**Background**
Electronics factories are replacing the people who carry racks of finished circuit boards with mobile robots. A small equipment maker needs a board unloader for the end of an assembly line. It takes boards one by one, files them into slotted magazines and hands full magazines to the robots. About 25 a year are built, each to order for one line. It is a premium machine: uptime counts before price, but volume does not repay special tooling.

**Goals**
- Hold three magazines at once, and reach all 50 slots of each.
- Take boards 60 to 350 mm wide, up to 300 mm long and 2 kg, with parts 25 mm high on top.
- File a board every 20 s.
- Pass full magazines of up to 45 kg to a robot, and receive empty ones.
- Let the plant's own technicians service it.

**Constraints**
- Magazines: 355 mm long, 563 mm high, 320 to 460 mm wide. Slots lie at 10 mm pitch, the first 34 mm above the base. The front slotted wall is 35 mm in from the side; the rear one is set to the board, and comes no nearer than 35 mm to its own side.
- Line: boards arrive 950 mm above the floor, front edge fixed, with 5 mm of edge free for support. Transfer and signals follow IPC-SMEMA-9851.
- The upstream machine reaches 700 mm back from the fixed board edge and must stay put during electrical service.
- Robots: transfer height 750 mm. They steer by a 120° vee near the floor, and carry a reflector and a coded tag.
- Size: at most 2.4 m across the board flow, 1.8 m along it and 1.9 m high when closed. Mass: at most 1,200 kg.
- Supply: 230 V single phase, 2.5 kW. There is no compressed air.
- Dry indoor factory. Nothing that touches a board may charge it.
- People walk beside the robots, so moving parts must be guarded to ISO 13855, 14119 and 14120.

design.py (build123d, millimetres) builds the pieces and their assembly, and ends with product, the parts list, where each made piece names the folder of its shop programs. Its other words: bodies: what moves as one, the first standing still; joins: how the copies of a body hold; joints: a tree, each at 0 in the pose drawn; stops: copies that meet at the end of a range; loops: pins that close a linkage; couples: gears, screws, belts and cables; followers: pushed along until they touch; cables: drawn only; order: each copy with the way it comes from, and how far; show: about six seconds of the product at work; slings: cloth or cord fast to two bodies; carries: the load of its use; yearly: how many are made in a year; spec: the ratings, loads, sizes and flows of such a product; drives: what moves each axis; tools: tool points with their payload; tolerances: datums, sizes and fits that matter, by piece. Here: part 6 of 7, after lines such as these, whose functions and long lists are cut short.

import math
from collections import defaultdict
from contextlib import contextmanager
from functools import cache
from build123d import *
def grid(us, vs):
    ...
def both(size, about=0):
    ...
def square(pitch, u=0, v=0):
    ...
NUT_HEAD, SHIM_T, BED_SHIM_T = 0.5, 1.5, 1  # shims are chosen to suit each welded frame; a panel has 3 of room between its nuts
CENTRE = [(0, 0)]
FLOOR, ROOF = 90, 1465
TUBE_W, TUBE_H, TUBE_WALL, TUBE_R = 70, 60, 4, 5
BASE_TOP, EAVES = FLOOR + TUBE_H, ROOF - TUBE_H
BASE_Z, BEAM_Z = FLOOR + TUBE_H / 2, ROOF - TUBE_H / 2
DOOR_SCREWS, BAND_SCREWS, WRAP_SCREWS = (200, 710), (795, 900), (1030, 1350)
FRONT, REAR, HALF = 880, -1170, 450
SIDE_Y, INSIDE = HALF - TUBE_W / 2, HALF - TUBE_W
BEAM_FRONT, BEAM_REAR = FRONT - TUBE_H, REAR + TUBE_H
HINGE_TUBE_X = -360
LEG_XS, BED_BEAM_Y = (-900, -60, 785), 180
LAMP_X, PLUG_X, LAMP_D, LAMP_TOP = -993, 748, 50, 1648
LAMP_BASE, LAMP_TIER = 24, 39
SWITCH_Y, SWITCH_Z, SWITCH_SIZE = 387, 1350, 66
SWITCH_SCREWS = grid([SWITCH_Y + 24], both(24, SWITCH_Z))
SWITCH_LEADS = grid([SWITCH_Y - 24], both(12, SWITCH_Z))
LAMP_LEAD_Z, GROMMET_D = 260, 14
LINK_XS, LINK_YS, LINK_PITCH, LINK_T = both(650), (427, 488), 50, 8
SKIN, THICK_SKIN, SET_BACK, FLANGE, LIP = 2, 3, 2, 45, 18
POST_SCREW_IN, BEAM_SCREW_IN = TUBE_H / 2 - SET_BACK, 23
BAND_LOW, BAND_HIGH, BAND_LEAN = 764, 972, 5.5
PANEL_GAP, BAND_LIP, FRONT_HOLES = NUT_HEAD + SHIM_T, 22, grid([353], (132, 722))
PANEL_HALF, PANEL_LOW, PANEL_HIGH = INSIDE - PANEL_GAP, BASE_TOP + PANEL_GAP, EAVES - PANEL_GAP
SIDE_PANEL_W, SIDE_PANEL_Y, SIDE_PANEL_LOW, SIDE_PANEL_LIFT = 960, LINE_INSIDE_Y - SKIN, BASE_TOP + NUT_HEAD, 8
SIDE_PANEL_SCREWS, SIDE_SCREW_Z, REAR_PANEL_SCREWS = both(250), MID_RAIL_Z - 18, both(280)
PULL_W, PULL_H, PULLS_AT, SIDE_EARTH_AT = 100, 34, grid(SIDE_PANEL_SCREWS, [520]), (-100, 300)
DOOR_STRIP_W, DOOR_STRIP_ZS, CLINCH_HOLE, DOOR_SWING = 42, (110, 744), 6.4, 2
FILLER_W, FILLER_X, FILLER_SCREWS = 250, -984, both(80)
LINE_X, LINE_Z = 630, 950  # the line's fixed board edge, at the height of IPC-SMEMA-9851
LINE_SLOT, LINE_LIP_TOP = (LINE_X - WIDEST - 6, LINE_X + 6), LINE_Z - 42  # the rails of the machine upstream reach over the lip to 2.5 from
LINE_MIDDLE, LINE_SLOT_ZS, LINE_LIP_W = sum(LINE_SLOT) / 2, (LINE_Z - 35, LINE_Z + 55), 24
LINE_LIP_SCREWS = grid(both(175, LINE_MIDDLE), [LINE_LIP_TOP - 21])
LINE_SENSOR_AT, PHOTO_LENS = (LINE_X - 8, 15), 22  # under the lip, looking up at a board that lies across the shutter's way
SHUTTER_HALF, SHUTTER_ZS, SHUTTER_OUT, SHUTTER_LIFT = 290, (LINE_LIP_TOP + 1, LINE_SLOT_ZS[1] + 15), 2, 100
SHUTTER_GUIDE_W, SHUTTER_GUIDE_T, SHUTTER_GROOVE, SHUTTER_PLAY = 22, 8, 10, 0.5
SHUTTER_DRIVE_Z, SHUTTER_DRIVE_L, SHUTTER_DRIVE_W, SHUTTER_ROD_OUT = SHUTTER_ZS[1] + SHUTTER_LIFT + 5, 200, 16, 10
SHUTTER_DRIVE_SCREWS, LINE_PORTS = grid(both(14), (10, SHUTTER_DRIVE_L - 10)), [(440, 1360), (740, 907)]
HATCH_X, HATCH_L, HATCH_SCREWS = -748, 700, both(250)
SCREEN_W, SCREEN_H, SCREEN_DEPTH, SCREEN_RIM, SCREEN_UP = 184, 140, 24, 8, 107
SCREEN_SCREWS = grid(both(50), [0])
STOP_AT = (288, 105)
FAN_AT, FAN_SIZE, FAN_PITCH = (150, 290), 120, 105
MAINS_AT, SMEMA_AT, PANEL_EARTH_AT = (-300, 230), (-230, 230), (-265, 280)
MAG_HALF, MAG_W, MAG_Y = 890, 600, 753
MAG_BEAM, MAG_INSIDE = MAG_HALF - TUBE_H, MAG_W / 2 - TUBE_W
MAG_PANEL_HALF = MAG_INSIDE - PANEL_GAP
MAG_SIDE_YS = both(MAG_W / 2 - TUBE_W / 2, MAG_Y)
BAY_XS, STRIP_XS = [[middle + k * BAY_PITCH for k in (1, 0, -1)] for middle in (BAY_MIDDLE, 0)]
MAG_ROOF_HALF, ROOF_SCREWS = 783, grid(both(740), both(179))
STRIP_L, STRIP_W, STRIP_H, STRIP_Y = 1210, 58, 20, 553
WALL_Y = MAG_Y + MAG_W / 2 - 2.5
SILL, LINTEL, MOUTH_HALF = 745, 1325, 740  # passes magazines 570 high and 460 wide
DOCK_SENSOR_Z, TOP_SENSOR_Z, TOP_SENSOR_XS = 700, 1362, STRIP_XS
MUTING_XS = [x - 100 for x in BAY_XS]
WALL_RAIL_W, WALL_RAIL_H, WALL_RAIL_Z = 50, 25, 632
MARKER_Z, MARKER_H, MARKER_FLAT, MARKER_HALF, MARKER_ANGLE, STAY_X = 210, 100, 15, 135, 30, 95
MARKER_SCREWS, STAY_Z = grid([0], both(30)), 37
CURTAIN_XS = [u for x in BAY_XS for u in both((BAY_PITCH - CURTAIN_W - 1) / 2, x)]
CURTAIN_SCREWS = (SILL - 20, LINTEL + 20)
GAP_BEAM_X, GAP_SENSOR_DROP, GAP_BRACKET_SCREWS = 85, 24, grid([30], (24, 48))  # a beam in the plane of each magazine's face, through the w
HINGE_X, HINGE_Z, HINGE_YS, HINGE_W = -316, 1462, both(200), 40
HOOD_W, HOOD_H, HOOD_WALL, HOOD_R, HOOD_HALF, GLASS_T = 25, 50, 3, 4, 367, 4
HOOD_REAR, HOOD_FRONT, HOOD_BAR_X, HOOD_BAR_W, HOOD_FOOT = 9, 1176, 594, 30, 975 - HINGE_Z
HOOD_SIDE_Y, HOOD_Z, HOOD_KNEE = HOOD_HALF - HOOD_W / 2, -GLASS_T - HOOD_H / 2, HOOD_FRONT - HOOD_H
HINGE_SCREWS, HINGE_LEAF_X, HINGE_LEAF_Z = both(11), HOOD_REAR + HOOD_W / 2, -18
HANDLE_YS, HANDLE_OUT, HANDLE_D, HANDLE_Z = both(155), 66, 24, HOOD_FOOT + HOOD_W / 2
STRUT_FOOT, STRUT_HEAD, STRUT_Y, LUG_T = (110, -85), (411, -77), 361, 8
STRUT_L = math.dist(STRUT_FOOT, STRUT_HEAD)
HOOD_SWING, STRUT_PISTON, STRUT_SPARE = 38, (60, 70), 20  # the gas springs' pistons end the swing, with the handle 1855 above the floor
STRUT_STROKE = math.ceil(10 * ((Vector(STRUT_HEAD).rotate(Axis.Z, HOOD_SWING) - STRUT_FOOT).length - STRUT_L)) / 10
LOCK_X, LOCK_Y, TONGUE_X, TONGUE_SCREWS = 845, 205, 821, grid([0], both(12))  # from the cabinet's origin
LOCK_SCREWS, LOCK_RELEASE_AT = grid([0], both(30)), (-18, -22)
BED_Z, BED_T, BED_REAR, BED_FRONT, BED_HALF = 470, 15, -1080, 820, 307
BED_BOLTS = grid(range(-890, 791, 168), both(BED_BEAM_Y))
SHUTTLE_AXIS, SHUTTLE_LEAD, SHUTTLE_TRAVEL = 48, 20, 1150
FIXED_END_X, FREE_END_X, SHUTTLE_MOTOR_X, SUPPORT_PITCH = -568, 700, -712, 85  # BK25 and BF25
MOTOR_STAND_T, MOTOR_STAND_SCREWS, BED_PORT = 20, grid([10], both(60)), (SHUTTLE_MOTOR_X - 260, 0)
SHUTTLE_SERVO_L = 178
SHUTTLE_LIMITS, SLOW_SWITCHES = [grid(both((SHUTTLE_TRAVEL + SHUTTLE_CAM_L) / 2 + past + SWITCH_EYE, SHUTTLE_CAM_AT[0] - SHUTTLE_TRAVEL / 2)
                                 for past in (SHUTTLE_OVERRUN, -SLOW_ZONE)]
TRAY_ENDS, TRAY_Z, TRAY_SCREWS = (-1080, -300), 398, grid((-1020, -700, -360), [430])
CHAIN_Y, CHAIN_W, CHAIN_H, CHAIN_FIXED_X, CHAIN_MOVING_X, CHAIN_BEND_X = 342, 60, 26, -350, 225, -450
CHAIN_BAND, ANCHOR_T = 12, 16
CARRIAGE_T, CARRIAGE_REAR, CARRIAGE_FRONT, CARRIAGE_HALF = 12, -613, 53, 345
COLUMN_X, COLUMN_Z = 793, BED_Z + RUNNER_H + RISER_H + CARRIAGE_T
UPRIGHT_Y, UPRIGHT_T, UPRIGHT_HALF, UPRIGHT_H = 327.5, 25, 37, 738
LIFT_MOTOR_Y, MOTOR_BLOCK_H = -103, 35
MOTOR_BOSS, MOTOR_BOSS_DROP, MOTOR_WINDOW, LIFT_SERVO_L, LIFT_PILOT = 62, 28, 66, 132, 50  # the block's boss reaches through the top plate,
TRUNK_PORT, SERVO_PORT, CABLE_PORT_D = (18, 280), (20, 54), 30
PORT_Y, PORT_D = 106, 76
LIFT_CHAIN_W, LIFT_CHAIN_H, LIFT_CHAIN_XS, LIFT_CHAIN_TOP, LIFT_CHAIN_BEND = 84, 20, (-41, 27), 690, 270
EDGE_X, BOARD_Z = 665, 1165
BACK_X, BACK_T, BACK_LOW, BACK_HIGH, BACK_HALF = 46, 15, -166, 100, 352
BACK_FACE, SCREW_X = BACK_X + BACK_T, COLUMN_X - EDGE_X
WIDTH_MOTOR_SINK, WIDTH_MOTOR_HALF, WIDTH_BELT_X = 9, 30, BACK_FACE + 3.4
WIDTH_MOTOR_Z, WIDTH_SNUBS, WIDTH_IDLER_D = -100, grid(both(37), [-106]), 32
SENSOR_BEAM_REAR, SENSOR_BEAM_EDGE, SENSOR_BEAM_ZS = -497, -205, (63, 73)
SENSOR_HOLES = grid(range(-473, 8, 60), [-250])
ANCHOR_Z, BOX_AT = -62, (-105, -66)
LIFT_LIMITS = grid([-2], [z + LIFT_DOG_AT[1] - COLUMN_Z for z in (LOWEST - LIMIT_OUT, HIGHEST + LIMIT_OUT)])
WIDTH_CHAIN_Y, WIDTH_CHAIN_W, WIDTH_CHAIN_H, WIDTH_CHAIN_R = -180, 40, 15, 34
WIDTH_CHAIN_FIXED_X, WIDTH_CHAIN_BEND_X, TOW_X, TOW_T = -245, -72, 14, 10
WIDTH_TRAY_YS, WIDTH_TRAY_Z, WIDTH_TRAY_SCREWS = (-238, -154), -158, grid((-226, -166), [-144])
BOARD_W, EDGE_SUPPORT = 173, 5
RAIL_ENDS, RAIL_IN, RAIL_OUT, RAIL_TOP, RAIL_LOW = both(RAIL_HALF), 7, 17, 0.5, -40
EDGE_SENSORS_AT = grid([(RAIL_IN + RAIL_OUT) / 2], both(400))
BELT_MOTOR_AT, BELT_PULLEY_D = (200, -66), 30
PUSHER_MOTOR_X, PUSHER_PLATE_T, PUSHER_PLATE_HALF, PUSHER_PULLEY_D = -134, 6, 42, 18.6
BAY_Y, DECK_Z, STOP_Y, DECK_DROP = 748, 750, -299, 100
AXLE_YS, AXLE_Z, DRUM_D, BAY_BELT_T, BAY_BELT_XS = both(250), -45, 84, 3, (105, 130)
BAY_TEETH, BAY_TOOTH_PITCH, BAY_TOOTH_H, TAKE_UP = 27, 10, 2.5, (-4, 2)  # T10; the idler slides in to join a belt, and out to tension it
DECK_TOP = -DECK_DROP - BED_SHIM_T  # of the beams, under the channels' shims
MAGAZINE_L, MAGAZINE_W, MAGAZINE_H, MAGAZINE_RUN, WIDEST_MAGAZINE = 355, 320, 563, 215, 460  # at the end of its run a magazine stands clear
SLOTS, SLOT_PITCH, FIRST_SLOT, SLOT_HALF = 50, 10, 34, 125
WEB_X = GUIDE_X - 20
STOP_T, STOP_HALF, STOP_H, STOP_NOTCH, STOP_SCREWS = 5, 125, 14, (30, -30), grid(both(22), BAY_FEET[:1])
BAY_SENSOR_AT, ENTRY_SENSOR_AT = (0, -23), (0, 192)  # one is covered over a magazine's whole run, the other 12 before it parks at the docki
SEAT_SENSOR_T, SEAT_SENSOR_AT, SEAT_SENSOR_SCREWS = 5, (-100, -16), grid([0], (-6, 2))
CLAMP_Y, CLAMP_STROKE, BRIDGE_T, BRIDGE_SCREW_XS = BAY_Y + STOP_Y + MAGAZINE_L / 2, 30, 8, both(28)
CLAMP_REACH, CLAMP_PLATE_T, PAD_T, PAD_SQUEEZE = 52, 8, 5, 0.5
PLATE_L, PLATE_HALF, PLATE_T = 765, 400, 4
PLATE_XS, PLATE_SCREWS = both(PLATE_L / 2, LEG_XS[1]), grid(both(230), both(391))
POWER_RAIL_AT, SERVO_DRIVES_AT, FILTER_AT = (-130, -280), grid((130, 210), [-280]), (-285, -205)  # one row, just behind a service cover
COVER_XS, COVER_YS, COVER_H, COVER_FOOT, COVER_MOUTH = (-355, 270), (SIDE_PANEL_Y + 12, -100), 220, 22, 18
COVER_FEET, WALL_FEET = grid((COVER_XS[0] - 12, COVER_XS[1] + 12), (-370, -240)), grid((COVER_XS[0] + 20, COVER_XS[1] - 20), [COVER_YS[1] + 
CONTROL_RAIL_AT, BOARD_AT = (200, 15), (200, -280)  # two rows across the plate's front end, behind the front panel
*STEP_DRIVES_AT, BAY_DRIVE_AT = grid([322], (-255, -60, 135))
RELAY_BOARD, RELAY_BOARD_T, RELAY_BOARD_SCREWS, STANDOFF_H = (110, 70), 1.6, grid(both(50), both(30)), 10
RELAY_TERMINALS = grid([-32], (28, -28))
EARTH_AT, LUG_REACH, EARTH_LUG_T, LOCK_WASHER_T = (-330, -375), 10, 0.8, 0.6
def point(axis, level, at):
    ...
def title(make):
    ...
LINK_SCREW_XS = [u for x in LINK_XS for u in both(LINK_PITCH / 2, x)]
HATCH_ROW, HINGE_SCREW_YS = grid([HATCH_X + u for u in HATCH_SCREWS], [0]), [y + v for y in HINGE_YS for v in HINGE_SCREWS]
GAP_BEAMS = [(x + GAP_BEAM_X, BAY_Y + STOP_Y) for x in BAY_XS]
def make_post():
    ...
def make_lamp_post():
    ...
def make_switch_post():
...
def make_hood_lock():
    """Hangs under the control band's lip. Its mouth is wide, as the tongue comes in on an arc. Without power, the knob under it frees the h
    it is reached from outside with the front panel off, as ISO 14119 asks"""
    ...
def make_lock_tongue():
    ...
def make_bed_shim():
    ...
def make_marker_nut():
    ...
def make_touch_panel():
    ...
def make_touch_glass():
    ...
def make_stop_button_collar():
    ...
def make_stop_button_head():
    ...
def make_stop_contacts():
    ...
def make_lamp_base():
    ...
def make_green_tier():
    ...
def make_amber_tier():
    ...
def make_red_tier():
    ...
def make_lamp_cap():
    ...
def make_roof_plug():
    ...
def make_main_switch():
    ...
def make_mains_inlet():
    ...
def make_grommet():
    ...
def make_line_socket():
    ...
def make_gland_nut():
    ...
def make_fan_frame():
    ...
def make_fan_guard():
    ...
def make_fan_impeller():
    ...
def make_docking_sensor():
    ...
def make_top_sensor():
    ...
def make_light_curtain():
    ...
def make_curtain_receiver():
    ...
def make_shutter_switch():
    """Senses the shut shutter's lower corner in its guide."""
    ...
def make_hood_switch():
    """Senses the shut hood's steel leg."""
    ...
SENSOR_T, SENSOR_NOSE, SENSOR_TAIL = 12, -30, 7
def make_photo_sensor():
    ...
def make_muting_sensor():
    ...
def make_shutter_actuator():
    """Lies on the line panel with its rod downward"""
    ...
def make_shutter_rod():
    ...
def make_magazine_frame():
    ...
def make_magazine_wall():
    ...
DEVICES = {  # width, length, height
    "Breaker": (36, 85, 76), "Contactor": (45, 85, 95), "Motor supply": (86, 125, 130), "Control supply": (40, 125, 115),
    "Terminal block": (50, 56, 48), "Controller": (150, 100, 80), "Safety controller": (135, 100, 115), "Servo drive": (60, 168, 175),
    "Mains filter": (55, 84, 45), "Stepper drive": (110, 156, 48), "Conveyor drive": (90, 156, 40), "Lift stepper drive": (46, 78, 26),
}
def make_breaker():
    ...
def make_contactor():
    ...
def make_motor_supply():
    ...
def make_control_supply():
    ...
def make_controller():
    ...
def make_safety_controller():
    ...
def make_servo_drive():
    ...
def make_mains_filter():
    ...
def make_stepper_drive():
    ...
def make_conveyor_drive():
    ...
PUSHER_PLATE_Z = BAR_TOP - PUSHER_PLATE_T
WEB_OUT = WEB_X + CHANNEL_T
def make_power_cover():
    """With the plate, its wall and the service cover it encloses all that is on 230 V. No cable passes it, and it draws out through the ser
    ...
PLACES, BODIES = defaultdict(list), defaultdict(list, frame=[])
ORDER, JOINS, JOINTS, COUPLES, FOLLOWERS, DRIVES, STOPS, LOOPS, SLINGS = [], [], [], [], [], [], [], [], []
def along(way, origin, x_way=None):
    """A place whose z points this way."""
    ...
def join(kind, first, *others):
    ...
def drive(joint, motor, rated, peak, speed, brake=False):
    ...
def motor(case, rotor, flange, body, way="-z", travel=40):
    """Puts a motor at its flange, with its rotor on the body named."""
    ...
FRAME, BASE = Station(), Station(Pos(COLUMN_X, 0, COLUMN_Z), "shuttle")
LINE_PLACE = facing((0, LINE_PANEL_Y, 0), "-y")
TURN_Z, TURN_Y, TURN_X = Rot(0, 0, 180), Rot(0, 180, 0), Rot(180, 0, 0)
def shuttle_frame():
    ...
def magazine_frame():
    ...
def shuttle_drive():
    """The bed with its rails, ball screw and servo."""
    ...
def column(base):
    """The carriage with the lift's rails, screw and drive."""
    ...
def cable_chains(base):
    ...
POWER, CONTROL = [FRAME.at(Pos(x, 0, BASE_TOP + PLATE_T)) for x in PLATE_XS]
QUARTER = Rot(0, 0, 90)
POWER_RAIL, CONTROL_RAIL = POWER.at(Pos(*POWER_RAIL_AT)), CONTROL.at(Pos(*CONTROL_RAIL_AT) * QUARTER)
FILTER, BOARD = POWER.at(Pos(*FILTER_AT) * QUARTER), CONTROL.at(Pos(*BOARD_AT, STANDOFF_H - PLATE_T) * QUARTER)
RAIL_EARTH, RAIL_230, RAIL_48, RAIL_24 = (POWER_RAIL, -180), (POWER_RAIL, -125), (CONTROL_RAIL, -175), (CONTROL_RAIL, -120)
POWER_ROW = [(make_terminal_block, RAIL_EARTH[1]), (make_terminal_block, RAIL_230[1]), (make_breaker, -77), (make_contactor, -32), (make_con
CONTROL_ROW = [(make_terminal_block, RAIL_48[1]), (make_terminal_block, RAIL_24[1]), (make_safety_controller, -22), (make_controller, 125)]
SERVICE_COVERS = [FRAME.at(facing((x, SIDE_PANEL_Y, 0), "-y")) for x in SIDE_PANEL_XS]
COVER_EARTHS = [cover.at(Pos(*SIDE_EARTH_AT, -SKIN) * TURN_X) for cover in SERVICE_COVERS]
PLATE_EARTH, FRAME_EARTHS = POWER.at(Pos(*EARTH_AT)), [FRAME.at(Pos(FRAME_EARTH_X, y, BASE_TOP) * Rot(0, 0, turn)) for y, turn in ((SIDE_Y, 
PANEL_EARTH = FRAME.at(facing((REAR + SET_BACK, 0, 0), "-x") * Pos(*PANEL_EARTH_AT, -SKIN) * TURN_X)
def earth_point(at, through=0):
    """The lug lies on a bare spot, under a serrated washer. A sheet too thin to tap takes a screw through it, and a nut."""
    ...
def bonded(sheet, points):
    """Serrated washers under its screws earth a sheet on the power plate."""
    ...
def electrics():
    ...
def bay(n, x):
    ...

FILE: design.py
def magazine(n, x):
    rack = FRAME.at(Pos(x, BAY_Y + STOP_Y + MAGAZINE_RUN + MAGAZINE_L / 2, DECK_Z)).joint(f"magazine {n}", "slide", "+y", (-MAGAZINE_RUN, MAGAZINE_L), comes_out=True)
    frame, *walls = rack.step([rack.copy(make_magazine_frame), rack.copy(make_magazine_wall), rack.copy(make_magazine_wall, TURN_Z)], "+y", 450)
    STOPS.append({"joint": rack.body, "at": -MAGAZINE_RUN, "between": [frame, f"Magazine stop-{n}"]})


def hang(make, place, half, heights):
    """A panel between two posts, screwed from inside through its side flanges."""
    panel = FRAME.at(place)
    panel.put(make, travel=80)
    for side, way in ((-1, "+x"), (1, "-x")):
        panel.shimmed(way, (side * half, side * (half - SKIN)), heights)


def stand(panel, screws, t):
    """Fastens a panel between sill and roof beam, from inside through its end flanges."""
    points = grid(screws, [-BEAM_SCREW_IN])
    panel.shimmed("+y", (PANEL_LOW, PANEL_LOW + t), points, ("+y", 500), ("-z", 60))
    panel.shimmed("-y", (PANEL_HIGH, PANEL_HIGH - t), points, ("-y", 100), ("-z", 60))

def service_covers():
    """They and the power cover go on last, and so come off the finished machine."""
    POWER.put(make_power_cover, way="-y", travel=400)
    bonded(POWER, COVER_FEET)
    for cover, earth in zip(SERVICE_COVERS, COVER_EARTHS):
        cover.screws(6, 12, "+y", SIDE_PANEL_LOW, SIDE_STUDS, ("+z", 60))
        with cover.group("service cover", [("+y", SIDE_PANEL_LIFT - 1), ("+z", 80)]):
            join("snap", cover.put(make_side_panel), *cover.put_all(make_panel_pull, [Pos(*at) for at in PULLS_AT], travel=30))
            earth_point(earth, SKIN)
        cover.buttons(6, 16, "+z", 0, grid(SIDE_PANEL_SCREWS, [SIDE_SCREW_Z]))
    front = FRAME.at(facing((FRONT - SET_BACK, 0, 0), "+x"))
    with front.group("door strip", "+z", 80):
        join("press", front.put(make_door_strip), *front.put_all(make_door_nut, [Pos(*at, -SKIN - THICK_SKIN) * TURN_X for at in FRONT_HOLES], "-z", 15))
    front.shimmed("-x", (PANEL_HALF, PANEL_HALF - THICK_SKIN), DOOR_STUDS)
    front.screws(6, 12, "+x", NUT_HEAD - INSIDE, DOOR_STUDS)
    front.put(make_front_panel, way=[("+x", 7), ("+z", 80)])
    ORDER[-1]["turn"] = {"at": front.spot(SKIN / 2 - PANEL_HALF, 0, -POST_SCREW_IN), "axis": front.way("-y"), "angle": DOOR_SWING}
    front.buttons(5, 10, "+z", 0, FRONT_HOLES)


def line_inlet():
    line = FRAME.at(LINE_PLACE)
    blade = line.at(Pos(LINE_MIDDLE, 0)).joint("shutter", "slide", "+y", (0, SHUTTER_LIFT))
    with line.group("shutter"):
        blade.put(make_line_shutter)
        actuator = line.step([line.copy(make_shutter_actuator, Pos(LINE_MIDDLE, SHUTTER_DRIVE_Z)), blade.copy(make_shutter_rod, Pos(0, SHUTTER_ZS[1]))], "+y")
        blade.buttons(3, 8, "-y", SHUTTER_ZS[1] - SKIN, [(0, SHUTTER_ROD_OUT)])
    line.buttons(4, 8, "+z", 4, SHUTTER_DRIVE_HOLES)
    for at, turn, way in zip(SHUTTER_GUIDES_AT, (TURN_Z, Location()), ("-x", "+x")):
        line.put(make_shutter_guide, Pos(*at) * turn, way, 20)
    line.buttons(4, 12, "+z", SHUTTER_GUIDE_T, [at for at in SHUTTER_GUIDE_HOLES if at != SHUTTER_SWITCH_AT])
    line.put(make_shutter_switch, Pos(*SHUTTER_SWITCH_AT, SHUTTER_GUIDE_T) * QUARTER)
    line.screws(4, 16, "+z", SHUTTER_GUIDE_T + 4, [SHUTTER_SWITCH_AT])
    drive("shutter", actuator, 25, 40, 100)  # it closes with 40 N at most, under the 75 that ISO 14120 allows a powered guard
    join("press", "Line panel-1", *line.put_all(make_grommet, [Pos(*at) for at in LINE_PORTS], travel=20))
    line.put(make_line_lip)
    line.buttons(3, 8, "+z", THICK_SKIN, LINE_LIP_SCREWS)
    under = LINE_LIP_TOP - THICK_SKIN - SENSOR_T
    line.put(make_photo_sensor, along("+y", point("y", under, LINE_SENSOR_AT), "+x"))
    line.buttons(4, 16, "-y", under, [LINE_SENSOR_AT])


def docking_wall():
    wall = FRAME.at(Pos(0, WALL_Y))
    for k, make in enumerate((make_light_curtain, make_curtain_receiver)):
        wall.put_all(make, [Pos(x, -THICK_SKIN) for x in CURTAIN_XS[k::2]], "-y", 40)
    wall.screws(3, 8, "-y", -THICK_SKIN - 5, grid(CURTAIN_XS, CURTAIN_SCREWS))
    wall.put_all(make_docking_sensor, [Pos(x, 0, DOCK_SENSOR_Z) for x in BAY_XS], "+y")
    wall.screws(3, 6, "+y", 3, grid(BAY_XS, both(16, DOCK_SENSOR_Z)))
    FRAME.put_all(make_muting_sensor, [along("-z", (x, MAG_SIDE_YS[1], FLOOR), "-y") for x in MUTING_XS], "+y")
    FRAME.buttons(4, 16, "-z", FLOOR - SENSOR_T, grid(MUTING_XS, MAG_SIDE_YS[1:]))
    wall.put_all(make_top_sensor, [Pos(x, 0, TOP_SENSOR_Z) for x in TOP_SENSOR_XS], "+y")
    wall.screws(3, 6, "+y", 3, [(u, TOP_SENSOR_Z) for x in TOP_SENSOR_XS for u in both(19, x)])
    for x in BAY_XS:
        marker = wall.at(Pos(x, 0, MARKER_Z))
        marker.put_all(make_marker_stay, [Pos(STAY_X, 0, STAY_Z), Pos(-STAY_X, 0, STAY_Z) * TURN_Y], "+y")
        marker.screws(5, 16, "-y", -THICK_SKIN, grid(both(STAY_X), [STAY_Z]))
        marker.put(make_docking_marker, way="+y")
        marker.buttons(5, 10, "+y", SKIN, MARKER_SCREWS)
        marker.put_all(make_marker_nut, [along("-y", point("y", -THICK_SKIN, at)) for at in MARKER_SCREWS], [("-y", 15), ("+x", 80)])


def magazine_covers():
    for side, way in ((1, "+x"), (-1, "-x")):
        place = facing((side * (MAG_HALF - SET_BACK), MAG_Y, 0), way)
        for make, heights in ((make_magazine_end_panel, DOOR_SCREWS), (make_magazine_band, BAND_SCREWS), (make_magazine_wrap, WRAP_SCREWS)):
            hang(make, place, MAG_PANEL_HALF, grid(heights, [-POST_SCREW_IN]))
    roof = FRAME.at(Pos(0, MAG_Y, ROOF - SET_BACK))
    cover = roof.at(Pos(0, STRIP_Y - MAG_Y, STRIP_H))
    with roof.group("magazine roof"):
        roof.put(make_magazine_roof)
        cover.put_all(make_strip_block, [Pos(x, 0) for x in STRIP_XS])
        cover.buttons(5, 12, "-z", -STRIP_H - SKIN, grid(STRIP_XS, both(13, 2)))
        cover.put(make_roof_strip)
        cover.buttons(3, 8, "-y", -STRIP_W / 2, grid(STRIP_XS, [-12]))
    roof.buttons(6, 16, "+z", 0, ROOF_SCREWS)


def shuttle_covers():
    join("press", FRAME.put(make_grommet, along("+y", (REAR + TUBE_H / 2, -INSIDE, LAMP_LEAD_Z)), "+y", 20), "Lamp post-1")
    rear = FRAME.at(facing((REAR + SET_BACK, 0, 0), "-x"))
    with rear.group("rear panel", "+z", 80):
        panel = rear.put(make_rear_panel)
        join("press", panel, *rear.put_all(make_grommet, [Pos(-y, z, -SKIN) * TURN_X for y, z in SWITCH_LEADS], "-z", 20))
        fan = rear.at(Pos(*FAN_AT, -SKIN))
        drive("fan", motor(make_fan_frame, make_fan_impeller, fan, fan.joint("fan", "hinge", "+z").body), 0.008, 0.015, 12000)
        fan.buttons(4, 10, "+z", SKIN, square(FAN_PITCH))
        fan.put(make_fan_guard, way="-z")
        fan.buttons(4, 10, "-z", -27, square(FAN_PITCH))
        rear.put(make_mains_inlet, Pos(*MAINS_AT))
        rear.put(make_line_socket, Pos(*SMEMA_AT))
        earth_point(PANEL_EARTH, SKIN)
        rear.put_all(make_gland_nut, [Pos(*MAINS_AT), Pos(*SMEMA_AT)], "-z", 20)
    stand(rear, REAR_PANEL_SCREWS, SKIN)
    switch = FRAME.at(facing((REAR, SWITCH_Y, SWITCH_Z), "-x"))
    switch.put(make_main_switch)
    switch.screws(4, 10, "+z", 6, [(SWITCH_Y - y, z - SWITCH_Z) for y, z in SWITCH_SCREWS])
    hatch = FRAME.at(Pos(HATCH_X, 0, ROOF))
    hatch.put(make_hatch)
    for side, way in ((-1, "+y"), (1, "-y")):
        hatch.shimmed(way, (side * PANEL_HALF, side * (PANEL_HALF - SKIN)), grid(HATCH_SCREWS, [-TUBE_H / 2]), (way, 50), ("-z", 80), ("+x", 900))
    band = FRAME.at(BAND_PLACE)
    with FRAME.group("control band", "+x", 80):
        band.put(make_control_band)
        screen = band.at(Pos(0, SCREEN_UP))
        join("glue", *screen.step([screen.copy(make_touch_panel), screen.copy(make_touch_glass)]))
        screen.put(make_screen_clamp, Pos(0, 0, -SCREEN_DEPTH - SKIN) * TURN_X, "-z")
        screen.buttons(4, 10, "-z", -SCREEN_DEPTH - SKIN, SCREEN_SCREWS)
        stop = band.at(Pos(*STOP_AT))
        stop.step([stop.copy(make_stop_button_collar), stop.copy(make_stop_button_head)])
        stop.put(make_stop_contacts, way="-z")
        lock = FRAME.at(Pos(LOCK_X, LOCK_Y, BAND_HIGH - SKIN))
        lock.put(make_hood_lock, way="-x")
        lock.buttons(4, 10, "+z", SKIN, LOCK_SCREWS)
    for side, way in ((-1, "+x"), (1, "-x")):
        band.shimmed(way, (side * PANEL_HALF, side * (PANEL_HALF - SKIN)), BAND_HOLES)
    switch = FRAME.at(along("-y", (FRONT - TUBE_H / 2, INSIDE - NUT_HEAD, WRAP_SCREWS[0]), "+x"))
    switch.put(make_hood_switch)
    switch.buttons(6, 16, "+z", 4, CENTRE)
    lamp = FRAME.at(Pos(LAMP_X, -SIDE_Y, ROOF))
    tiers = (make_green_tier, make_amber_tier, make_red_tier, make_lamp_cap)
    lamp.step([lamp.copy(make_lamp_base)] + [lamp.copy(make, Pos(0, 0, LAMP_BASE + k * LAMP_TIER)) for k, make in enumerate(tiers)])
    FRAME.put(make_roof_plug, Pos(PLUG_X, -SIDE_Y, ROOF))


def hood():
    pivot = FRAME.at(Pos(HINGE_X, 0, HINGE_Z))
    lid = pivot.joint("hood", "hinge", "-y", (0, HOOD_SWING), holds_by=["Gas spring tube-1", "Gas spring rod-1"])
    for y in HINGE_YS:
        pivot.step([pivot.copy(make_hinge_fixed_leaf, Pos(0, y)), lid.copy(make_hinge_moving_leaf, Pos(0, y))], "+x")
    pivot.buttons(5, 16, "+x", HINGE_TUBE_X + TUBE_W / 2 - HINGE_X + 5, grid(HINGE_SCREW_YS, [HINGE_LEAF_Z]))
    with lid.group("hood", "+x", 1250):
        rear = lid.put(make_hood_rear_tube, Pos(HINGE_LEAF_X, 0, HOOD_Z))
        sides = lid.put_all(make_hood_side_tube, [Pos(0, y, HOOD_Z) for y in both(HOOD_SIDE_Y)])
        crossbar = lid.put(make_hood_crossbar, Pos(HOOD_BAR_X, 0, HOOD_Z))
        corners = lid.put_all(make_hood_corner, [Pos(HOOD_KNEE, y, HOOD_Z - HOOD_H / 2) for y in both(HOOD_SIDE_Y)], "+x")
        legs = lid.put_all(make_hood_leg, [Pos(HOOD_KNEE + HOOD_H / 2, y) for y in both(HOOD_SIDE_Y)], "+x")
        bar = lid.put(make_hood_handle_bar, Pos(HOOD_FRONT - HOOD_W / 2, 0, HANDLE_Z), "+x")
        lugs = lid.put_all(make_hood_lug, [Pos(STRUT_HEAD[0], y, STRUT_HEAD[1]) for y in both(HOOD_HALF - HOOD_W + LUG_T / 2)], "-z")
        for side, corner, leg, lug in zip(sides, corners, legs, lugs):
            join("weld", side, rear, crossbar, corner, lug)
            join("weld", leg, corner, bar)
        lid.rivet_nuts(rear)
        join("glue", lid.put(make_glazing), rear, crossbar, bar, *sides, *legs)  # acrylic foam tape, drawn without its thickness
        handle = lid.at(Pos(HOOD_FRONT + GLASS_T, 0, HANDLE_Z))
        handle.step([handle.copy(make_handle_tube, Pos(HANDLE_OUT, 0)), handle.copy(make_handle_post, Pos(0, HANDLE_YS[1])), handle.copy(make_handle_post, Pos(0, HANDLE_YS[0]) * TURN_X)], "+x")
        handle.buttons(6, 20, "-x", -GLASS_T - HOOD_WALL, grid(HANDLE_YS, [0]))
        bumpers = lid.put_all(make_hood_bumper, [Pos(HOOD_FRONT - HOOD_W / 2, y, HOOD_FOOT) for y in both(250)], "-z")
        join("glue", bar, *bumpers)
    lid.buttons(5, 16, "+z", 1, grid([HINGE_LEAF_X], HINGE_SCREW_YS))
    tongue = lid.at(Pos(HOOD_FRONT - HOOD_W / 2, LOCK_Y, HOOD_FOOT + HOOD_W))
    past_the_column = [("-x", 65), ("-z", 100), ("-x", 1300)]
    tongue.put(make_lock_tongue, way=[("+z", 60), *past_the_column])
    tongue.buttons(4, 6, "+z", SKIN, TONGUE_SCREWS, *past_the_column)
    slope = math.degrees(math.atan2(STRUT_HEAD[1] - STRUT_FOOT[1], STRUT_HEAD[0] - STRUT_FOOT[0]))
    for side, name, inward, outward in ((-1, "line", "+y", "-y"), (1, "bay", "-y", "+y")):
        foot = pivot.at(Pos(STRUT_FOOT[0], side * STRUT_Y, STRUT_FOOT[1]) * Rot(0, -slope, 0))
        rod = foot.joint(f"{name} side gas spring", "hinge", "-y")
        cylinder = rod.joint(f"{name} side piston", "slide", "+x", (0, STRUT_STROKE))
        rod_down = Pos(STRUT_L, 0) * TURN_Z  # so the oil damps the end of the stroke
        spring = pivot.step([cylinder.copy(make_gas_spring_tube, rod_down), rod.copy(make_gas_spring_rod, rod_down)], [("-z", 200), ("-x", 470)])  # in through the rear bay
        STOPS.append({"joint": "hood", "at": HOOD_SWING, "between": spring})
        pivot.put(make_gas_spring_pin, along(inward, (STRUT_FOOT[0], side * (INSIDE - LUG_T), STRUT_FOOT[1])), [(inward, 30), ("-z", 100)])
        lid.put(make_gas_spring_pin, along(outward, (STRUT_HEAD[0], side * (HOOD_HALF - HOOD_W + LUG_T), STRUT_HEAD[1])), [(outward, 30), ("-z", 100)])
        LOOPS.append({"between": [cylinder.body, "hood"], "at": pivot.spot(STRUT_HEAD[0], side * STRUT_Y, STRUT_HEAD[1]), "axis": [0, 1, 0]})


shuttle_frame()
electrics()
FRAME.put_all(make_bed_shim, [Pos(*at, BED_Z - BED_T) for at in BED_BOLTS])
with FRAME.group("bed", [("+z", 2), ("-x", 30), ("+y", 1000)]):
    shuttle_drive()
    column(BASE)
FRAME.screws(8, 25, "+z", BED_Z, BED_BOLTS)
cable_chains(BASE)
FILLER = FRAME.at(facing((FILLER_X, HALF - SET_BACK, 0), "+y"))
FILLER.put(make_filler_panel, travel=80)
stand(FILLER, FILLER_SCREWS, THICK_SKIN)
with FRAME.group("magazine cabinet", "+y", 100):
    magazine_frame()
    earth_point(FRAME_EARTHS[1])
    docking_wall()
    for number, middle in enumerate(BAY_XS, 1):
        bay(number, middle)
    magazine_covers()
BY_THE_FRONT = [("+z", 170), ("-y", 140), ("+x", 1600)]
FRAME.put_all(make_link_plate, [Pos(x, LINK_YS[0], BASE_TOP) for x in LINK_XS], BY_THE_FRONT)
FRAME.screws(8, 25, "+z", BASE_TOP + LINK_T, grid(LINK_SCREW_XS, LINK_YS), *BY_THE_FRONT)
shuttle_covers()
line_inlet()
hood()
service_covers()
for number, middle in enumerate(BAY_XS, 1):
    magazine(number, middle)


# ---------------------------------------------------------------- cables
# A cable is drawn as one sheath with all its cores. The ties and clips that hold it to frame and lift every 200 are left out
CABLE_BEND, CABLE_FLOOR, CABLE_RUNS = 4, BASE_TOP + 12, []
POWER_CORD, SIGNAL_CORD, ORANGE, EARTH, FIELD_BUS = "black rubber", "dark grey plastic", "orange plastic", "green plastic", "blue plastic"
LANE_YS, LOW_ARCH, HIGH_ARCH = (236, 378), 300, 358
LANE, GATES, GATE_Y = [LANE_YS[0], CABLE_FLOOR], [PLATE_XS[0] + x for x in range(COVER_XS[0] + 45, COVER_XS[1] - 40, 10)], COVER_YS[1] - 50
RISER_X, RISER_SLOPE = PLATE_XS[1] + CONTROL_RAIL_AT[0] - 75, 0.7


def riser(terminal):
    """Where a terminal's cable crosses behind the control gear: the further from the lanes, the further back."""
    return RISER_X - RISER_SLOPE * (LANE_YS[0] - terminal[1])


class Cable:
    """A cable laid from corner to corner. Each corner is bent to CABLE_BEND diameters, or to the radius r of its chain."""

    def __init__(self, d, start, finish=SIGNAL_CORD, body="frame"):
        self.d, self.finish, self.body, self.corners = d, finish, body, [(body, Vector(*start), 0)]
        CABLE_RUNS.append(self)

    def to(self, x=None, y=None, z=None, on=None, r=None):
        self.body, last = on or self.body, self.corners[-1][1]
        spot = Vector(*[old if new is None else new for old, new in zip(last, (x, y, z))])
        self.corners += [(self.body, spot, r or CABLE_BEND * self.d)] if spot != last else []
        return self

    def plug(self, terminal, over):
        """Rises to a height, crosses to the terminal and drops into it."""
        x, y, z = terminal
        return self.to(z=over).to(x, y).to(z=z)

    def lane(self):
        """Goes to the next free lane along the electrics plates. When one layer is full, the next lies on it."""
        if LANE[0] + self.d > LANE_YS[1]:
            LANE[:] = LANE_YS[0], LANE[1] + 9
        LANE[0] += self.d + 0.3
        return self.to(y=LANE[0] - self.d / 2, z=LANE[1])

    def from_behind(self, terminal, over):
        """Comes to a terminal of the control gear from behind, and leaves its front clear."""
        return self.to(x=riser(terminal)).to(z=over).to(y=terminal[1]).plug(terminal, over)

    def home(self, terminal, over):
        return self.lane().from_behind(terminal, over)

    def entry(self):
        bodies, spots, radii = zip(*self.corners)
        ways = [(b - a).normalized() for a, b in zip(spots, spots[1:])]
        through = [(bodies[0], spots[0], ways[0])]
        for body, spot, r, come, go in zip(bodies[1:], spots[1:], radii[1:], ways, ways[1:]):
            reach = r * math.tan(math.radians(come.get_angle(go)) / 2)
            through += [(body, spot - come * reach, come), (body, spot + go * reach, go)] if reach > 0.1 else [(body, spot, come)]
        through.append((bodies[-1], spots[-1], ways[-1]))
        return {"d": self.d, "finish": self.finish, "through": [[body, [round(v, 1) for v in spot], [round(v, 3) for v in way]] for body, spot, way in through]}


def from_power(d, terminal, over, finish):
    """A cable from a terminal under the power cover, down to the plate and on its way out under the power wall."""
    gate = min(GATES, key=lambda x: abs(x - terminal[0]))
    GATES.remove(gate)
    return Cable(d, terminal, finish).to(z=over).to(gate, GATE_Y).to(z=CABLE_FLOOR)


def from_control(d, terminal, over, finish=SIGNAL_CORD):
    return Cable(d, terminal, finish).to(z=over).to(x=riser(terminal))


def shoulder(rail, x, name, side):
    width, length, high = DEVICES[name]
    return rail.spot(x, side * (length / 2 - 9), 0.7 * high - 8)


def terminal(make, side, offset=0, x=None):
    """A screw terminal on the far (1) or near (-1) shoulder of a device on a rail."""
    rail, middle = next((rail, at) for rail, row in ((POWER_RAIL, POWER_ROW), (CONTROL_RAIL, CONTROL_ROW)) for device, at in row if device is make)
    return shoulder(rail, (middle if x is None else x) + offset, title(make), side)


def outlet(rail, side, offset):
    """A terminal of the block that shares out this supply rail."""
    return shoulder(rail[0], rail[1] + offset, "Terminal block", side)


def socket(plate, at, make, offset):
    """A plug in the socket strip of a drive."""
    return plate.spot(at[0], at[1] + offset, DEVICES[title(make)][2] - 8)


def relay_terminal(n):
    return BOARD.spot(*RELAY_TERMINALS[n], RELAY_BOARD_T)


def filter_socket(offset):
    return socket(FILTER, CENTRE[0], make_mains_filter, offset)


def servo_socket(n, offset):
    return socket(POWER, SERVO_DRIVES_AT[n], make_servo_drive, offset)


def drive_socket(n, offset):
    return socket(CONTROL, [*STEP_DRIVES_AT, BAY_DRIVE_AT][n], make_stepper_drive if n < 2 else make_conveyor_drive, offset)


def lug(earth):
    return earth.spot(0, LUG_REACH, 3)


INPUTS = (terminal(make_controller, 1, offset) for offset in range(-64, 65, 8))
GUARD_INPUTS = (terminal(make_safety_controller, 1, offset) for offset in range(-60, 61, 6))


def power_cables():
    (_, low), (y, high) = SWITCH_LEADS
    inlet, second = Vector(REAR + SET_BACK + 10, -MAINS_AT[0], MAINS_AT[1]), POWER_ROW[4][1]
    Cable(9, inlet, POWER_CORD).to(x=REAR + 78).to(z=600).to(y=y, z=high - 80).to(z=high).to(x=REAR)
    for d, offset, up in ((8, 62, 8), (6, 38, -8)):  # shuttle servo: power and brake, encoder
        cable = from_power(d, servo_socket(0, offset), HIGH_ARCH, ORANGE).lane().to(x=BED_PORT[0] - 0.7 * up)
        cable.to(y=0, z=LOW_ARCH).to(z=BED_Z + SHUTTLE_AXIS + up).to(x=SHUTTLE_MOTOR_X - SHUTTLE_SERVO_L - 6)
    from_power(9, terminal(make_breaker, 1), LOW_ARCH - 20, POWER_CORD).lane().to(x=REAR + 100).to(REAR + 54, y, 500).to(z=low).to(x=REAR)
    Cable(6, terminal(make_breaker, -1), POWER_CORD).plug(filter_socket(20), 270)
    Cable(6, filter_socket(-20), POWER_CORD).plug(outlet(RAIL_230, 1, 10), 226)
    Cable(6, outlet(RAIL_230, -1, 10), POWER_CORD).plug(terminal(make_contactor, -1, -8), 265)
    Cable(5, outlet(RAIL_230, -1, -10), POWER_CORD).plug(terminal(make_control_supply, -1), 325)
    Cable(6, terminal(make_contactor, 1, -8), POWER_CORD).plug(terminal(make_contactor, -1, -12, second), 280)
    Cable(5, terminal(make_contactor, -1, 12, second), POWER_CORD).plug(terminal(make_motor_supply, -1), 310)
    Cable(4, terminal(make_contactor, -1, 8)).plug(terminal(make_contactor, -1, 0, second), 290)
    for n, offset in enumerate((-12, 0)):
        Cable(6, terminal(make_contactor, 1, offset, second), POWER_CORD).plug(servo_socket(n, -62), HIGH_ARCH)
        Cable(4, terminal(make_control_supply, 1, 5 * n - 11), POWER_CORD).plug(servo_socket(n, -45), HIGH_ARCH - 8)  # logic and brake
    Cable(5, servo_socket(0, -25), FIELD_BUS).plug(servo_socket(1, -25), HIGH_ARCH - 6)


def earth_cables():
    from_power(4, outlet(RAIL_EARTH, 1, 6), 250, EARTH).lane().to(x=REAR + 132).to(y=-MAINS_AT[0], z=MAINS_AT[1] - 7).to(x=REAR + SET_BACK + 10)
    from_power(4, outlet(RAIL_EARTH, 1, 0), 244, EARTH).lane().to(x=REAR + 118).to(None, *lug(PANEL_EARTH)[1:]).to(*lug(PANEL_EARTH))
    for earth, offset in zip(FRAME_EARTHS, (-6, -12)):
        from_power(4, outlet(RAIL_EARTH, 1, offset), 241 + offset, EARTH).to(y=LANE_YS[0] - 10).plug(lug(earth), 215)
    Cable(4, outlet(RAIL_EARTH, -1, -18), EARTH).plug(lug(PLATE_EARTH), 220)
    Cable(4, filter_socket(0), EARTH).plug(outlet(RAIL_EARTH, -1, 0), 258)
    for n, supply in enumerate((make_motor_supply, make_control_supply)):
        Cable(4, outlet(RAIL_EARTH, -1, 18 - 6 * n), EARTH).plug(terminal(supply, -1, -10), 298 + 19 * n)
        Cable(4, outlet(RAIL_EARTH, 1, 18 - 6 * n), EARTH).plug(servo_socket(n, 12), HIGH_ARCH - 18 + 5 * n)
    near = Cable(4, outlet(RAIL_EARTH, -1, -10), EARTH).to(z=230).to(y=20 - PLATE_HALF)
    far = from_power(4, outlet(RAIL_EARTH, 1, -18), 222, EARTH).to(y=-70).to(x=LEG_XS[1] + 60).to(y=20 - PLATE_HALF).to(z=230)
    for strap, earth in zip((near, far), COVER_EARTHS):  # each with a loop, so that its service cover can be set down
        x, y, z = lug(earth)
        strap.to(x=x + 300).to(z=z).to(x=x).to(y=y)


def control_cables():
    from_power(5, servo_socket(1, -10), HIGH_ARCH - 6, FIELD_BUS).home(drive_socket(0, -32), LOW_ARCH + 8)
    from_power(4, terminal(make_contactor, 1, 12, POWER_ROW[4][1]), 275, SIGNAL_CORD).home(terminal(make_safety_controller, -1, -30), LOW_ARCH + 20)  # coils, feedback
    from_power(7, terminal(make_motor_supply, 1), 290, POWER_CORD).home(outlet(RAIL_48, 1, -14), 240)
    from_power(5, terminal(make_control_supply, 1, 8), 280, POWER_CORD).home(outlet(RAIL_24, 1, -14), 240)
    for n in range(3):
        Cable(5, outlet(RAIL_48, -1, 10 * n - 15), POWER_CORD).plug(drive_socket(n, -60), 232 + 6 * n)
        Cable(4, outlet(RAIL_24, -1, 6 * n - 17), POWER_CORD).plug(drive_socket(n, -53), 252 + 5 * n)
        Cable(4, terminal(make_safety_controller, -1, 35 + 10 * n)).plug(drive_socket(n, -20), 268)  # safe torque off
    Cable(4, outlet(RAIL_24, -1, 16), POWER_CORD).plug(terminal(make_safety_controller, -1, -15), LOW_ARCH - 12)
    Cable(4, outlet(RAIL_24, -1, 8), POWER_CORD).plug(terminal(make_controller, -1, -62), LOW_ARCH - 18)
    bus = [terminal(make_controller, -1, 62), *[drive_socket(n, offset) for n in (2, 1, 0) for offset in (-44, -32)]]
    for start, end in zip(bus[::2], bus[1::2]):
        Cable(5, start, FIELD_BUS).plug(end, 224)
    Cable(4, terminal(make_safety_controller, -1, 20), FIELD_BUS).plug(terminal(make_controller, -1, -53), LOW_ARCH - 24)
    Cable(5, terminal(make_controller, -1, -45)).plug(relay_terminal(1), LOW_ARCH - 6)

def cabinet_cables():
    Cable(5, (LAMP_X, -SIDE_Y, ROOF)).to(z=BEAM_Z).to(x=REAR + TUBE_H / 2).to(z=LAMP_LEAD_Z).to(y=-330).to(x=REAR + 90).home(terminal(make_controller, -1, -25), LOW_ARCH + 30)
    for k, colour in enumerate(("red plastic", "black plastic")):
        lead = Cable(2, (REAR + SET_BACK + SKIN + 25, -FAN_AT[0] - FAN_SIZE / 2 + 2, FAN_AT[1] - 2 + 4 * k), colour)
        lead.to(x=REAR + 64 + 4 * k).home(terminal(make_controller, -1, -37 + 4 * k), LOW_ARCH + 30)
    Cable(5, (REAR + SET_BACK + 10, -SMEMA_AT[0], SMEMA_AT[1])).to(x=REAR + 105).home(relay_terminal(0), LOW_ARCH + 38)  # "ready"
    Cable(4, (REAR + SET_BACK + 10, -SMEMA_AT[0], SMEMA_AT[1] + 6)).to(x=REAR + 145).home(next(INPUTS), LOW_ARCH - 35)  # "board available"
    band, gap = FRAME.at(BAND_PLACE), FRONT - 26
    Cable(5, band.spot(50, SCREEN_UP - SCREEN_H / 2 + SCREEN_RIM, -18)).to(x=gap, z=780).to(z=400).home(next(INPUTS), LOW_ARCH - 35)
    Cable(5, band.spot(STOP_AT[0], STOP_AT[1] - 20, -20)).to(x=gap, z=780).to(z=400).home(next(GUARD_INPUTS), LOW_ARCH)
    Cable(5, (LOCK_X, LOCK_Y, BAND_HIGH - SKIN - 30)).to(x=gap, z=780).to(z=400).home(next(GUARD_INPUTS), LOW_ARCH)
    Cable(4, (FRONT - TUBE_H / 2 - 9, INSIDE - 5, WRAP_SCREWS[0] - 20)).to(x=BEAM_FRONT - 8).to(z=400).home(next(GUARD_INPUTS), LOW_ARCH)
    for k, (x, y) in enumerate(SHUTTLE_LIMITS + SLOW_SWITCHES):
        cable = Cable(3, (x, y - 8, BED_Z + 5)).to(y=-BED_HALF - 15 - 4 * k).to(z=HIGH_ARCH + 24)
        cable.from_behind(terminal(make_controller, -1, 30 - 10 * k) if k < 2 else next(GUARD_INPUTS), LOW_ARCH + (45 if k < 2 else 0))
    line, (upper, lower) = FRAME.at(LINE_PLACE), LINE_PORTS
    actuator = Cable(4, line.spot(LINE_MIDDLE, SHUTTER_DRIVE_Z + SHUTTER_DRIVE_L, 12), POWER_CORD).to(z=upper[1]).to(x=upper[0])
    switch = Cable(3, line.spot(SHUTTER_SWITCH_AT[0] + 8, SHUTTER_SWITCH_AT[1], SHUTTER_GUIDE_T + 5)).to(x=lower[0], z=lower[1] + 2)
    sensor = Cable(3, line.spot(LINE_SENSOR_AT[0] + SENSOR_TAIL, LINE_LIP_TOP - THICK_SKIN - SENSOR_T / 2, LINE_SENSOR_AT[1])).to(x=lower[0], z=lower[1] - 2)
    ends = ((terminal(make_safety_controller, -1, -45), LOW_ARCH + 20), (next(GUARD_INPUTS), LOW_ARCH), (next(INPUTS), LOW_ARCH - 35))
    for k, (cable, end) in enumerate(zip((actuator, switch, sensor), ends)):
        cable.to(y=-SIDE_Y).to(x=BEAM_FRONT - 14 - 5 * k).to(z=720).to(y=6 - INSIDE, z=690).to(z=380 - 5 * k).from_behind(*end)


def moving_cables():
    low, high = TRAY_Z + CHAIN_H / 2, COLUMN_Z - CARRIAGE_T - ANCHOR_T - CHAIN_H / 2
    mouth, lift = TRAY_ENDS[1] + 60, FRAME.at(Pos(EDGE_X, 0, BOARD_Z))

    def through_chain(cable, offset):
        """From the cabinet's floor up and round the shuttle chain, and out under the carriage."""
        r = (high - low) / 2
        cable.to(y=CHAIN_Y + offset).to(z=CABLE_FLOOR + 20).to(x=mouth).to(z=low).to(x=CHAIN_FIXED_X).to(x=CHAIN_BEND_X - r, r=r - 0.5).to(z=high, r=r - 0.5)
        return cable.to(x=CHAIN_MOVING_X, on="shuttle")

    for d, side, offset, lane in ((8, 1, 62, -13.5), (6, -1, 38, -6.2)):  # lift servo: power and brake, encoder
        cable = from_power(d, servo_socket(1, offset), HIGH_ARCH, ORANGE).to(y=LANE_YS[0] - 60).to(mouth, LANE_YS[0] + 35, CABLE_FLOOR + 20)
        through_chain(cable, lane).to(x=COLUMN_X + SERVO_PORT[0]).to(y=SERVO_PORT[1] - 5 * side).to(z=COLUMN_Z + 46 - 5 * side)
        cable.to(y=LIFT_MOTOR_Y + 5 * side).to(z=1000).to(COLUMN_X + 8 * side, LIFT_MOTOR_Y, 1100).to(z=COLUMN_Z + UPRIGHT_H - MOTOR_BOSS_DROP - LIFT_SERVO_L - 6)
    port_x, port_y = COLUMN_X + TRUNK_PORT[0], TRUNK_PORT[1]
    for (x, z), lane, shift in zip(LIFT_LIMITS, (13, 16.2), (-3, 3)):
        cable = through_chain(from_control(3, next(INPUTS), LOW_ARCH - 35), lane)
        cable.to(x=port_x - 7).to(y=port_y + shift).to(z=COLUMN_Z + 40 + shift).to(x=COLUMN_X + 45).to(y=UPRIGHT_T / 2 - UPRIGHT_Y + 5)
        cable.to(x=COLUMN_X + 19.5 + shift / 2).to(z=COLUMN_Z + z).to(x=COLUMN_X + x + 8)
    moving, fixed = [COLUMN_X + x for x in LIFT_CHAIN_XS]
    r = (fixed - moving) / 2
    trunk = ((outlet(RAIL_48, 1, 10), POWER_CORD), (outlet(RAIL_24, 1, 10), POWER_CORD), (terminal(make_controller, -1, 50), FIELD_BUS))
    for k, (start, finish) in zip((-1, 0, 1), trunk):  # 48 V, 24 V and the bus, each on its own so that it bends to 7.5 diameters
        cable = through_chain(from_control(4.5, start, LOW_ARCH + 52, finish), 4.1 + 4.8 * k)
        cable.to(x=port_x + 3).to(y=port_y + 6 * k).to(z=COLUMN_Z + UPRIGHT_H - 12).to(fixed, PORT_Y + 6 * k).to(z=COLUMN_Z + LIFT_CHAIN_TOP)
        cable.to(z=COLUMN_Z + LIFT_CHAIN_BEND - r, r=r - 0.25).to(x=moving, r=r - 0.25).to(z=BOARD_Z + ANCHOR_Z, on="lift")
        cable.to(z=BOARD_Z + 12 + 5 * k).to(EDGE_X + BACK_FACE + 18, BOX_AT[0] - 8 * k).to(z=BOARD_Z + BOX_AT[1] + 23)

    def from_box(d, x, z, window, finish=POWER_CORD):
        """Out of the lift's stepper drive, toward the back plate's window."""
        return Cable(d, lift.spot(BACK_FACE + x, BOX_AT[0] - 39, z), finish, "lift").to(y=window)

    y, z = BELT_MOTOR_AT
    Cable(4.5, lift.spot(BACK_FACE + 8, BOX_AT[0] + 25, BOX_AT[1] + 23), POWER_CORD, "lift").to(z=BOARD_Z).to(y=y - 50).to(EDGE_X + 120, y).to(z=BOARD_Z + z).to(x=EDGE_X + RAIL_OUT + 82)
    socket_x = EDGE_X + BACK_X + WIDTH_MOTOR_SINK - 82
    from_box(4.5, 18, -56, -175).to(x=EDGE_X + 28).to(y=-70).to(x=socket_x - 20, z=BOARD_Z + WIDTH_MOTOR_Z).to(y=0).to(x=socket_x)
    sensor_x, sensor_y = SENSOR_HOLES[-1]
    cable = from_box(3, 10, -48, -225, SIGNAL_CORD).to(x=EDGE_X + 41).to(z=BOARD_Z + 20)
    cable.to(y=sensor_y, z=BOARD_Z + SENSOR_BEAM_ZS[0] - SENSOR_T / 2).to(x=EDGE_X + sensor_x + SENSOR_TAIL)
    for (sensor_x, sensor_y), out, window in zip(EDGE_SENSORS_AT, (16, 22), (-215, -190)):
        cable = from_box(3, out, -48, window, SIGNAL_CORD).to(x=EDGE_X + 33).to(z=BOARD_Z - 12).to(y=0.9 * sensor_y)
        cable.to(z=BOARD_Z + RAIL_LOW - SENSOR_T / 2).to(y=sensor_y).to(x=EDGE_X + sensor_x + SENSOR_TAIL)
    rail, r, level = EDGE_X - BOARD_W, WIDTH_CHAIN_R, BOARD_Z + WIDTH_TRAY_Z + WIDTH_CHAIN_H / 2
    for k in (1, -1):  # through the width chain to the rear belt's stepper and the pusher's
        cable = from_box(4.5, 18, -76 + 4 * k, WIDTH_CHAIN_Y - 43 - 3 * k).to(x=EDGE_X + 15).to(z=level).to(x=EDGE_X + WIDTH_CHAIN_FIXED_X - 50 - 3 * k)
        cable.to(y=WIDTH_CHAIN_Y + 3 * k).to(x=EDGE_X + WIDTH_CHAIN_FIXED_X).to(x=EDGE_X + WIDTH_CHAIN_BEND_X + r, r=r - 0.25).to(z=level + 2 * r, r=r - 0.25)
        cable.to(x=rail + TOW_X, on="width").to(x=rail - 43 + 3 * k)
        if k > 0:
            cable.to(y=y - 70).to(x=rail - 122).to(y=y, z=BOARD_Z + z).to(x=rail - RAIL_OUT - 82)
        else:
            cable.to(y=0).to(x=rail + PUSHER_MOTOR_X).to(z=BOARD_Z + PUSHER_PLATE_Z - 82)


def bay_cables():
    def down_the_front(cable, k):
        """Along under the roof, down behind the front panels and out over the sill."""
        return cable.to(x=MAG_BEAM + 12).to(z=CABLE_FLOOR).to(x=MAG_BEAM - 93 - 6 * k)

    def down_the_wall(cable, x):
        """Over the wall's rail, and down to a free way across the floor."""
        return cable.to(z=WALL_RAIL_Z + 30).to(y=MAG_SIDE_YS[1] - 45).to(z=400).to(x=x, z=250).to(z=CABLE_FLOOR)

    axle = DECK_Z + AXLE_Z
    for n, x in enumerate(BAY_XS):
        over = LOW_ARCH + 10
        Cable(5, (x + WEB_OUT + 106, BAY_Y + AXLE_YS[0], axle), POWER_CORD).to(x=x + WEB_OUT + 135).to(z=CABLE_FLOOR + 50).home(drive_socket(2, 55 - 25 * n), over)
        Cable(5, (x - WEB_X + 67, BAY_Y, axle - 34), POWER_CORD).to(z=400).to(x=x - 40, z=250).to(z=CABLE_FLOOR).home(drive_socket(0, 55 - 25 * n), over)
        clamp = Cable(5, (x, CLAMP_Y + 34, EAVES + 41), POWER_CORD).to(y=CLAMP_Y + 100 - 8 * n).to(x=x + 100).to(z=EAVES - 20)
        down_the_front(clamp, n).home(drive_socket(1, 55 - 25 * n), over)
        gap = Cable(3, (GAP_BEAMS[n][0], GAP_BEAMS[n][1] + 8, EAVES - GAP_SENSOR_DROP - 16)).to(y=CLAMP_Y + 65 - 5 * n)
        down_the_front(gap, 6 + n).home(next(INPUTS), LOW_ARCH - 35)
        deck = FRAME.at(Pos(x, BAY_Y, DECK_Z))
        present = Cable(3, deck.spot(BAY_SENSOR_AT[0] + SENSOR_TAIL, BAY_SENSOR_AT[1], DECK_TOP + STOP_T + SENSOR_T / 2)).to(x=x + 85)
        seated = Cable(3, deck.spot(SEAT_SENSOR_AT[0], STOP_Y + SEAT_SENSOR_T / 2, SEAT_SENSOR_AT[1] - 10)).to(z=axle - 33).to(y=BAY_Y - 100).to(z=400).to(x=x - 147, z=250)
        entry = Cable(3, deck.spot(ENTRY_SENSOR_AT[0], ENTRY_SENSOR_AT[1] - SENSOR_TAIL, DECK_TOP + SENSOR_T / 2)).to(y=BAY_Y + 110)
        for cable in (present, seated):
            cable.to(z=CABLE_FLOOR).home(next(INPUTS), LOW_ARCH - 35)
        entry.to(z=CABLE_FLOOR).home(next(GUARD_INPUTS), LOW_ARCH)
        down_the_wall(Cable(3, (x, WALL_Y, DOCK_SENSOR_Z)).to(y=WALL_Y - 20), x - 15).home(next(GUARD_INPUTS), LOW_ARCH)
        muting = Cable(3, (MUTING_XS[n], MAG_SIDE_YS[1] - SENSOR_TAIL, FLOOR - SENSOR_T / 2)).to(y=MAG_SIDE_YS[1] - 50).to(z=CABLE_FLOOR)
        muting.to(x=x - 30).home(next(GUARD_INPUTS), LOW_ARCH)
        for side, bar in zip((-1, 1), CURTAIN_XS[2 * n:]):
            down_the_wall(Cable(4, (bar, WALL_Y - 20, SILL - 5)), x + (-22, 115)[side > 0]).home(next(GUARD_INPUTS), LOW_ARCH)
    for k, x in enumerate(TOP_SENSOR_XS):
        down_the_front(Cable(4, (x, WALL_Y, TOP_SENSOR_Z)).to(y=MAG_Y + 100 + 8 * k), 3 + k).home(next(INPUTS), LOW_ARCH - 35)


power_cables()
earth_cables()
control_cables()
cabinet_cables()
moving_cables()
bay_cables()

BAYS = (1, 2, 3)
CLAMPED = EAVES - CLAMP_REACH - CLAMP_PLATE_T - PAD_T - DECK_Z - MAGAZINE_H + PAD_SQUEEZE
RUN_IN = round(MAGAZINE_RUN * 360 / (BAY_TEETH * BAY_TOOTH_PITCH))  # degrees of a bay's pulleys
AT_LINE = {"shuttle": LINE_X - EDGE_X, "lift": LINE_Z - BOARD_Z}


def at_slot(bay, slot):
    return {"shuttle": BAY_XS[bay - 1] + SLOT_HALF - EDGE_X, "lift": DECK_Z + FIRST_SLOT + (slot - 1) * SLOT_PITCH - BOARD_Z}


def belts(turns):
    return {"front belt": 360 * turns, "rear belt": 360 * turns}


def magazines(share, *bays):
    """Runs magazines in on their belts: 1 is at the stop, 0 at the docking end."""
    return {name: value for n in bays for name, value in ((f"magazine {n}", -MAGAZINE_RUN * share), (f"bay {n} conveyor", RUN_IN * share))}


if __name__ == "__main__":
    assembly = Compound(children=[
        *[at * make_post() for at in PLACES["Post"]],  # Post
        *[at * make_lamp_post() for at in PLACES["Lamp post"]],  # Lamp post
        *[at * make_switch_post() for at in PLACES["Switch post"]],  # Switch post
        *[at * make_line_side_beam() for at in PLACES["Line side beam"]],  # Line side beam
        *[at * make_bay_side_beam() for at in PLACES["Bay side beam"]],  # Bay side beam
        *[at * make_line_side_sill() for at in PLACES["Line side sill"]],  # Line side sill
        *[at * make_bay_side_sill() for at in PLACES["Bay side sill"]],  # Bay side sill
        *[at * make_mid_rail() for at in PLACES["Mid rail"]],  # Mid rail
        *[at * make_cross_tube() for at in PLACES["Cross tube"]],  # Cross tube
        *[at * make_rear_tube() for at in PLACES["Rear tube"]],  # Rear tube
        *[at * make_hinge_tube() for at in PLACES["Hinge tube"]],  # Hinge tube
        *[at * make_bed_leg() for at in PLACES["Bed leg"]],  # Bed leg
        *[at * make_bed_beam() for at in PLACES["Bed beam"]],  # Bed beam
        *[at * make_frame_corner() for at in PLACES["Frame corner"]],  # Frame corner
        *[at * make_foot_plate() for at in PLACES["Foot plate"]],  # Foot plate
        *[at * make_strut_bracket() for at in PLACES["Strut bracket"]],  # Strut bracket
        *[at * make_magazine_beam() for at in PLACES["Magazine beam"]],  # Magazine beam
        *[at * make_magazine_sill() for at in PLACES["Magazine sill"]],  # Magazine sill
        *[at * make_wall_rail() for at in PLACES["Wall rail"]],  # Wall rail
        *[at * make_short_tube() for at in PLACES["Short tube"]],  # Short tube
        *[at * make_roof_tube() for at in PLACES["Roof tube"]],  # Roof tube
        *[at * make_deck_leg() for at in PLACES["Deck leg"]],  # Deck leg
        *[at * make_deck_beam() for at in PLACES["Deck beam"]],  # Deck beam
        *[at * make_lower_docking_wall() for at in PLACES["Lower docking wall"]],  # Lower docking wall
        *[at * make_upper_docking_wall() for at in PLACES["Upper docking wall"]],  # Upper docking wall
        *[at * make_sill_plate() for at in PLACES["Sill plate"]],  # Sill plate
        *[at * make_link_plate() for at in PLACES["Link plate"]],  # Link plate
        *[at * make_swivel_foot() for at in PLACES["Swivel foot"]],  # Swivel foot
        *[at * make_disc_foot() for at in PLACES["Disc foot"]],  # Disc foot
        *[at * make_foot_nut() for at in PLACES["Foot nut"]],  # Foot nut
        *[at * make_front_panel() for at in PLACES["Front panel"]],  # Front panel
        *[at * make_door_strip() for at in PLACES["Door strip"]],  # Door strip
        *[at * make_door_nut() for at in PLACES["Door nut"]],  # Door nut
